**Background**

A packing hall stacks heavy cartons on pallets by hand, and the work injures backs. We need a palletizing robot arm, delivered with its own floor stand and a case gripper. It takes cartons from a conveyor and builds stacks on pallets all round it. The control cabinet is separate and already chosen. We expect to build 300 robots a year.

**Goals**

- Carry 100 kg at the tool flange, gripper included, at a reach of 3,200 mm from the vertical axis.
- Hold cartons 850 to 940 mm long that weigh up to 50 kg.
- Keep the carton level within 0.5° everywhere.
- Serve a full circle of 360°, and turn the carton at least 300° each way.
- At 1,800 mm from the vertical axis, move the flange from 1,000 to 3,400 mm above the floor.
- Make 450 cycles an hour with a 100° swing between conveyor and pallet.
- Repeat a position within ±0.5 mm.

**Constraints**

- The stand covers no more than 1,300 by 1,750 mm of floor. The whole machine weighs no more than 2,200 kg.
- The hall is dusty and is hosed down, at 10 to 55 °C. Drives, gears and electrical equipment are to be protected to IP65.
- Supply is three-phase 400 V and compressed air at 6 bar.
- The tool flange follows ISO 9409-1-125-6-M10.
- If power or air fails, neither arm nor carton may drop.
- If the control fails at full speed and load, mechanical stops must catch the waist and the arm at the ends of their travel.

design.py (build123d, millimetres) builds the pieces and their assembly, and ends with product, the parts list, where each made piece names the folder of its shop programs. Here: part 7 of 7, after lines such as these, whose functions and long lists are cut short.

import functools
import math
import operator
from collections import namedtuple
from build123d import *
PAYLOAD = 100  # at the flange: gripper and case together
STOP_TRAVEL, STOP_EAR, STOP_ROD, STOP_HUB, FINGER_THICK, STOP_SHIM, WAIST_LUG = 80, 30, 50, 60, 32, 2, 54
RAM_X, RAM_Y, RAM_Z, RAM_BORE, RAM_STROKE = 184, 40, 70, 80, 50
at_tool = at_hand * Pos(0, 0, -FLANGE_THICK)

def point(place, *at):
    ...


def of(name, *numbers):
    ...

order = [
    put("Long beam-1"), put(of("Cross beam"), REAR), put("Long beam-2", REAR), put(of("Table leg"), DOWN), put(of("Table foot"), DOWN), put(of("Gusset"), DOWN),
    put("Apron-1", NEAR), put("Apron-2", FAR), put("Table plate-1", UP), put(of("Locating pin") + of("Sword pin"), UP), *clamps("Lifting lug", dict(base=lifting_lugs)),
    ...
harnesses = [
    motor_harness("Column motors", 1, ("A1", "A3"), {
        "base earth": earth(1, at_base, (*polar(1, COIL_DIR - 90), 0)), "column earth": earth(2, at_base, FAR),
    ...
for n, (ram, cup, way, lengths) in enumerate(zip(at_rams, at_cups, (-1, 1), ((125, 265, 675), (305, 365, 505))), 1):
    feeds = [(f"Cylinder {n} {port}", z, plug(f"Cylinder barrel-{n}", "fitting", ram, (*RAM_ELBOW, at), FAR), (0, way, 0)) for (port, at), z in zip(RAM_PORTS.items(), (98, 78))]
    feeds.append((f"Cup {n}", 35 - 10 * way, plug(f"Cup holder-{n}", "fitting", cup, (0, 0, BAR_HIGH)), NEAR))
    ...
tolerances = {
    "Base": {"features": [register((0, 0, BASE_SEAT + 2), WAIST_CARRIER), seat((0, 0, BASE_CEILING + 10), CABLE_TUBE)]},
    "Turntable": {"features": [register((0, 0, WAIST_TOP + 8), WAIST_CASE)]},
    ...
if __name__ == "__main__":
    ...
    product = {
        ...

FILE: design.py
        "followers": [{"joint": "waist stop", "between": ["Stop dog-1", "Turntable-1"], "pushed": True}],
        "stops": [{"joint": "waist stop", "at": way * STOP_TRAVEL, "between": ["Stop dog-1", f"Waist buffer-{n}"]} for n, way in ((1, 1), (2, -1))],
        # Rated torque: the motor's stall torque x ratio x 0.8; the amplifier limits the peak to what motor and reducer bear
        "drives": [
            {"joint": "A1", "by": ["A1 motor stator-1", "A1 motor rotor-1"], "rated": 3600, "peak": 9000, "speed": 105, "brake": True},
            {"joint": "A2", "by": ["Arm motor stator-1", "Arm motor rotor-1"], "rated": 6800, "peak": 13000, "speed": 105, "brake": True},
            {"joint": "A3", "by": ["Arm motor stator-2", "Arm motor rotor-2"], "rated": 6800, "peak": 13000, "speed": 105, "brake": True},
            {"joint": "A4", "by": ["A4 motor stator-1", "A4 motor rotor-1"], "rated": 500, "peak": 1250, "speed": 300, "brake": True},
            # The gripper is one axis: its far cylinder is on the same valve, keeps step through the tie bar, and gives as much again
            {"joint": "near grip", "by": ["Cylinder barrel-1", "Cylinder rod-1"], "rated": 2710, "peak": 3010, "speed": 200}],
        "tools": [{"on": "Tool flange-1", "at": point(at_tool), "payload_kg": PAYLOAD}],
        "harnesses": harnesses,
        "tolerances": tolerances,
        "order": order,
        "show": [
            {"move": {"near grip": RAM_STROKE, "A2": 8, "A3": 3}, "seconds": 0.7},
            {"move": {"near grip": 0}, "seconds": 0.4},
            {"move": {"A2": -12, "A3": -38}, "seconds": 0.9},
            {"move": {"A1": 100, "A4": -90, "A2": 10}, "seconds": 1.4},
            {"move": {"A2": 42, "A3": -8}, "seconds": 0.9},
            {"move": {"near grip": RAM_STROKE}, "seconds": 0.4},
            {"move": {"A2": 10, "A3": -30}, "seconds": 0.8},
            {"move": {"A1": 0, "A2": 0, "A3": 0, "A4": 0, "near grip": 0}, "seconds": 1.4}],
        "stands": False,
        "mounted": of("Table foot"),
        # IP65 is that of the motors, gear rooms, plugs and boxes; the hollow base and lower arm are open to the air
        "spec": {"grams": 2060000, "volts": 400, "watts": 7000, "ip": 65, "celsius": [10, 55], "mates": [["Tool flange-1", "PCD 125"]]},
    }
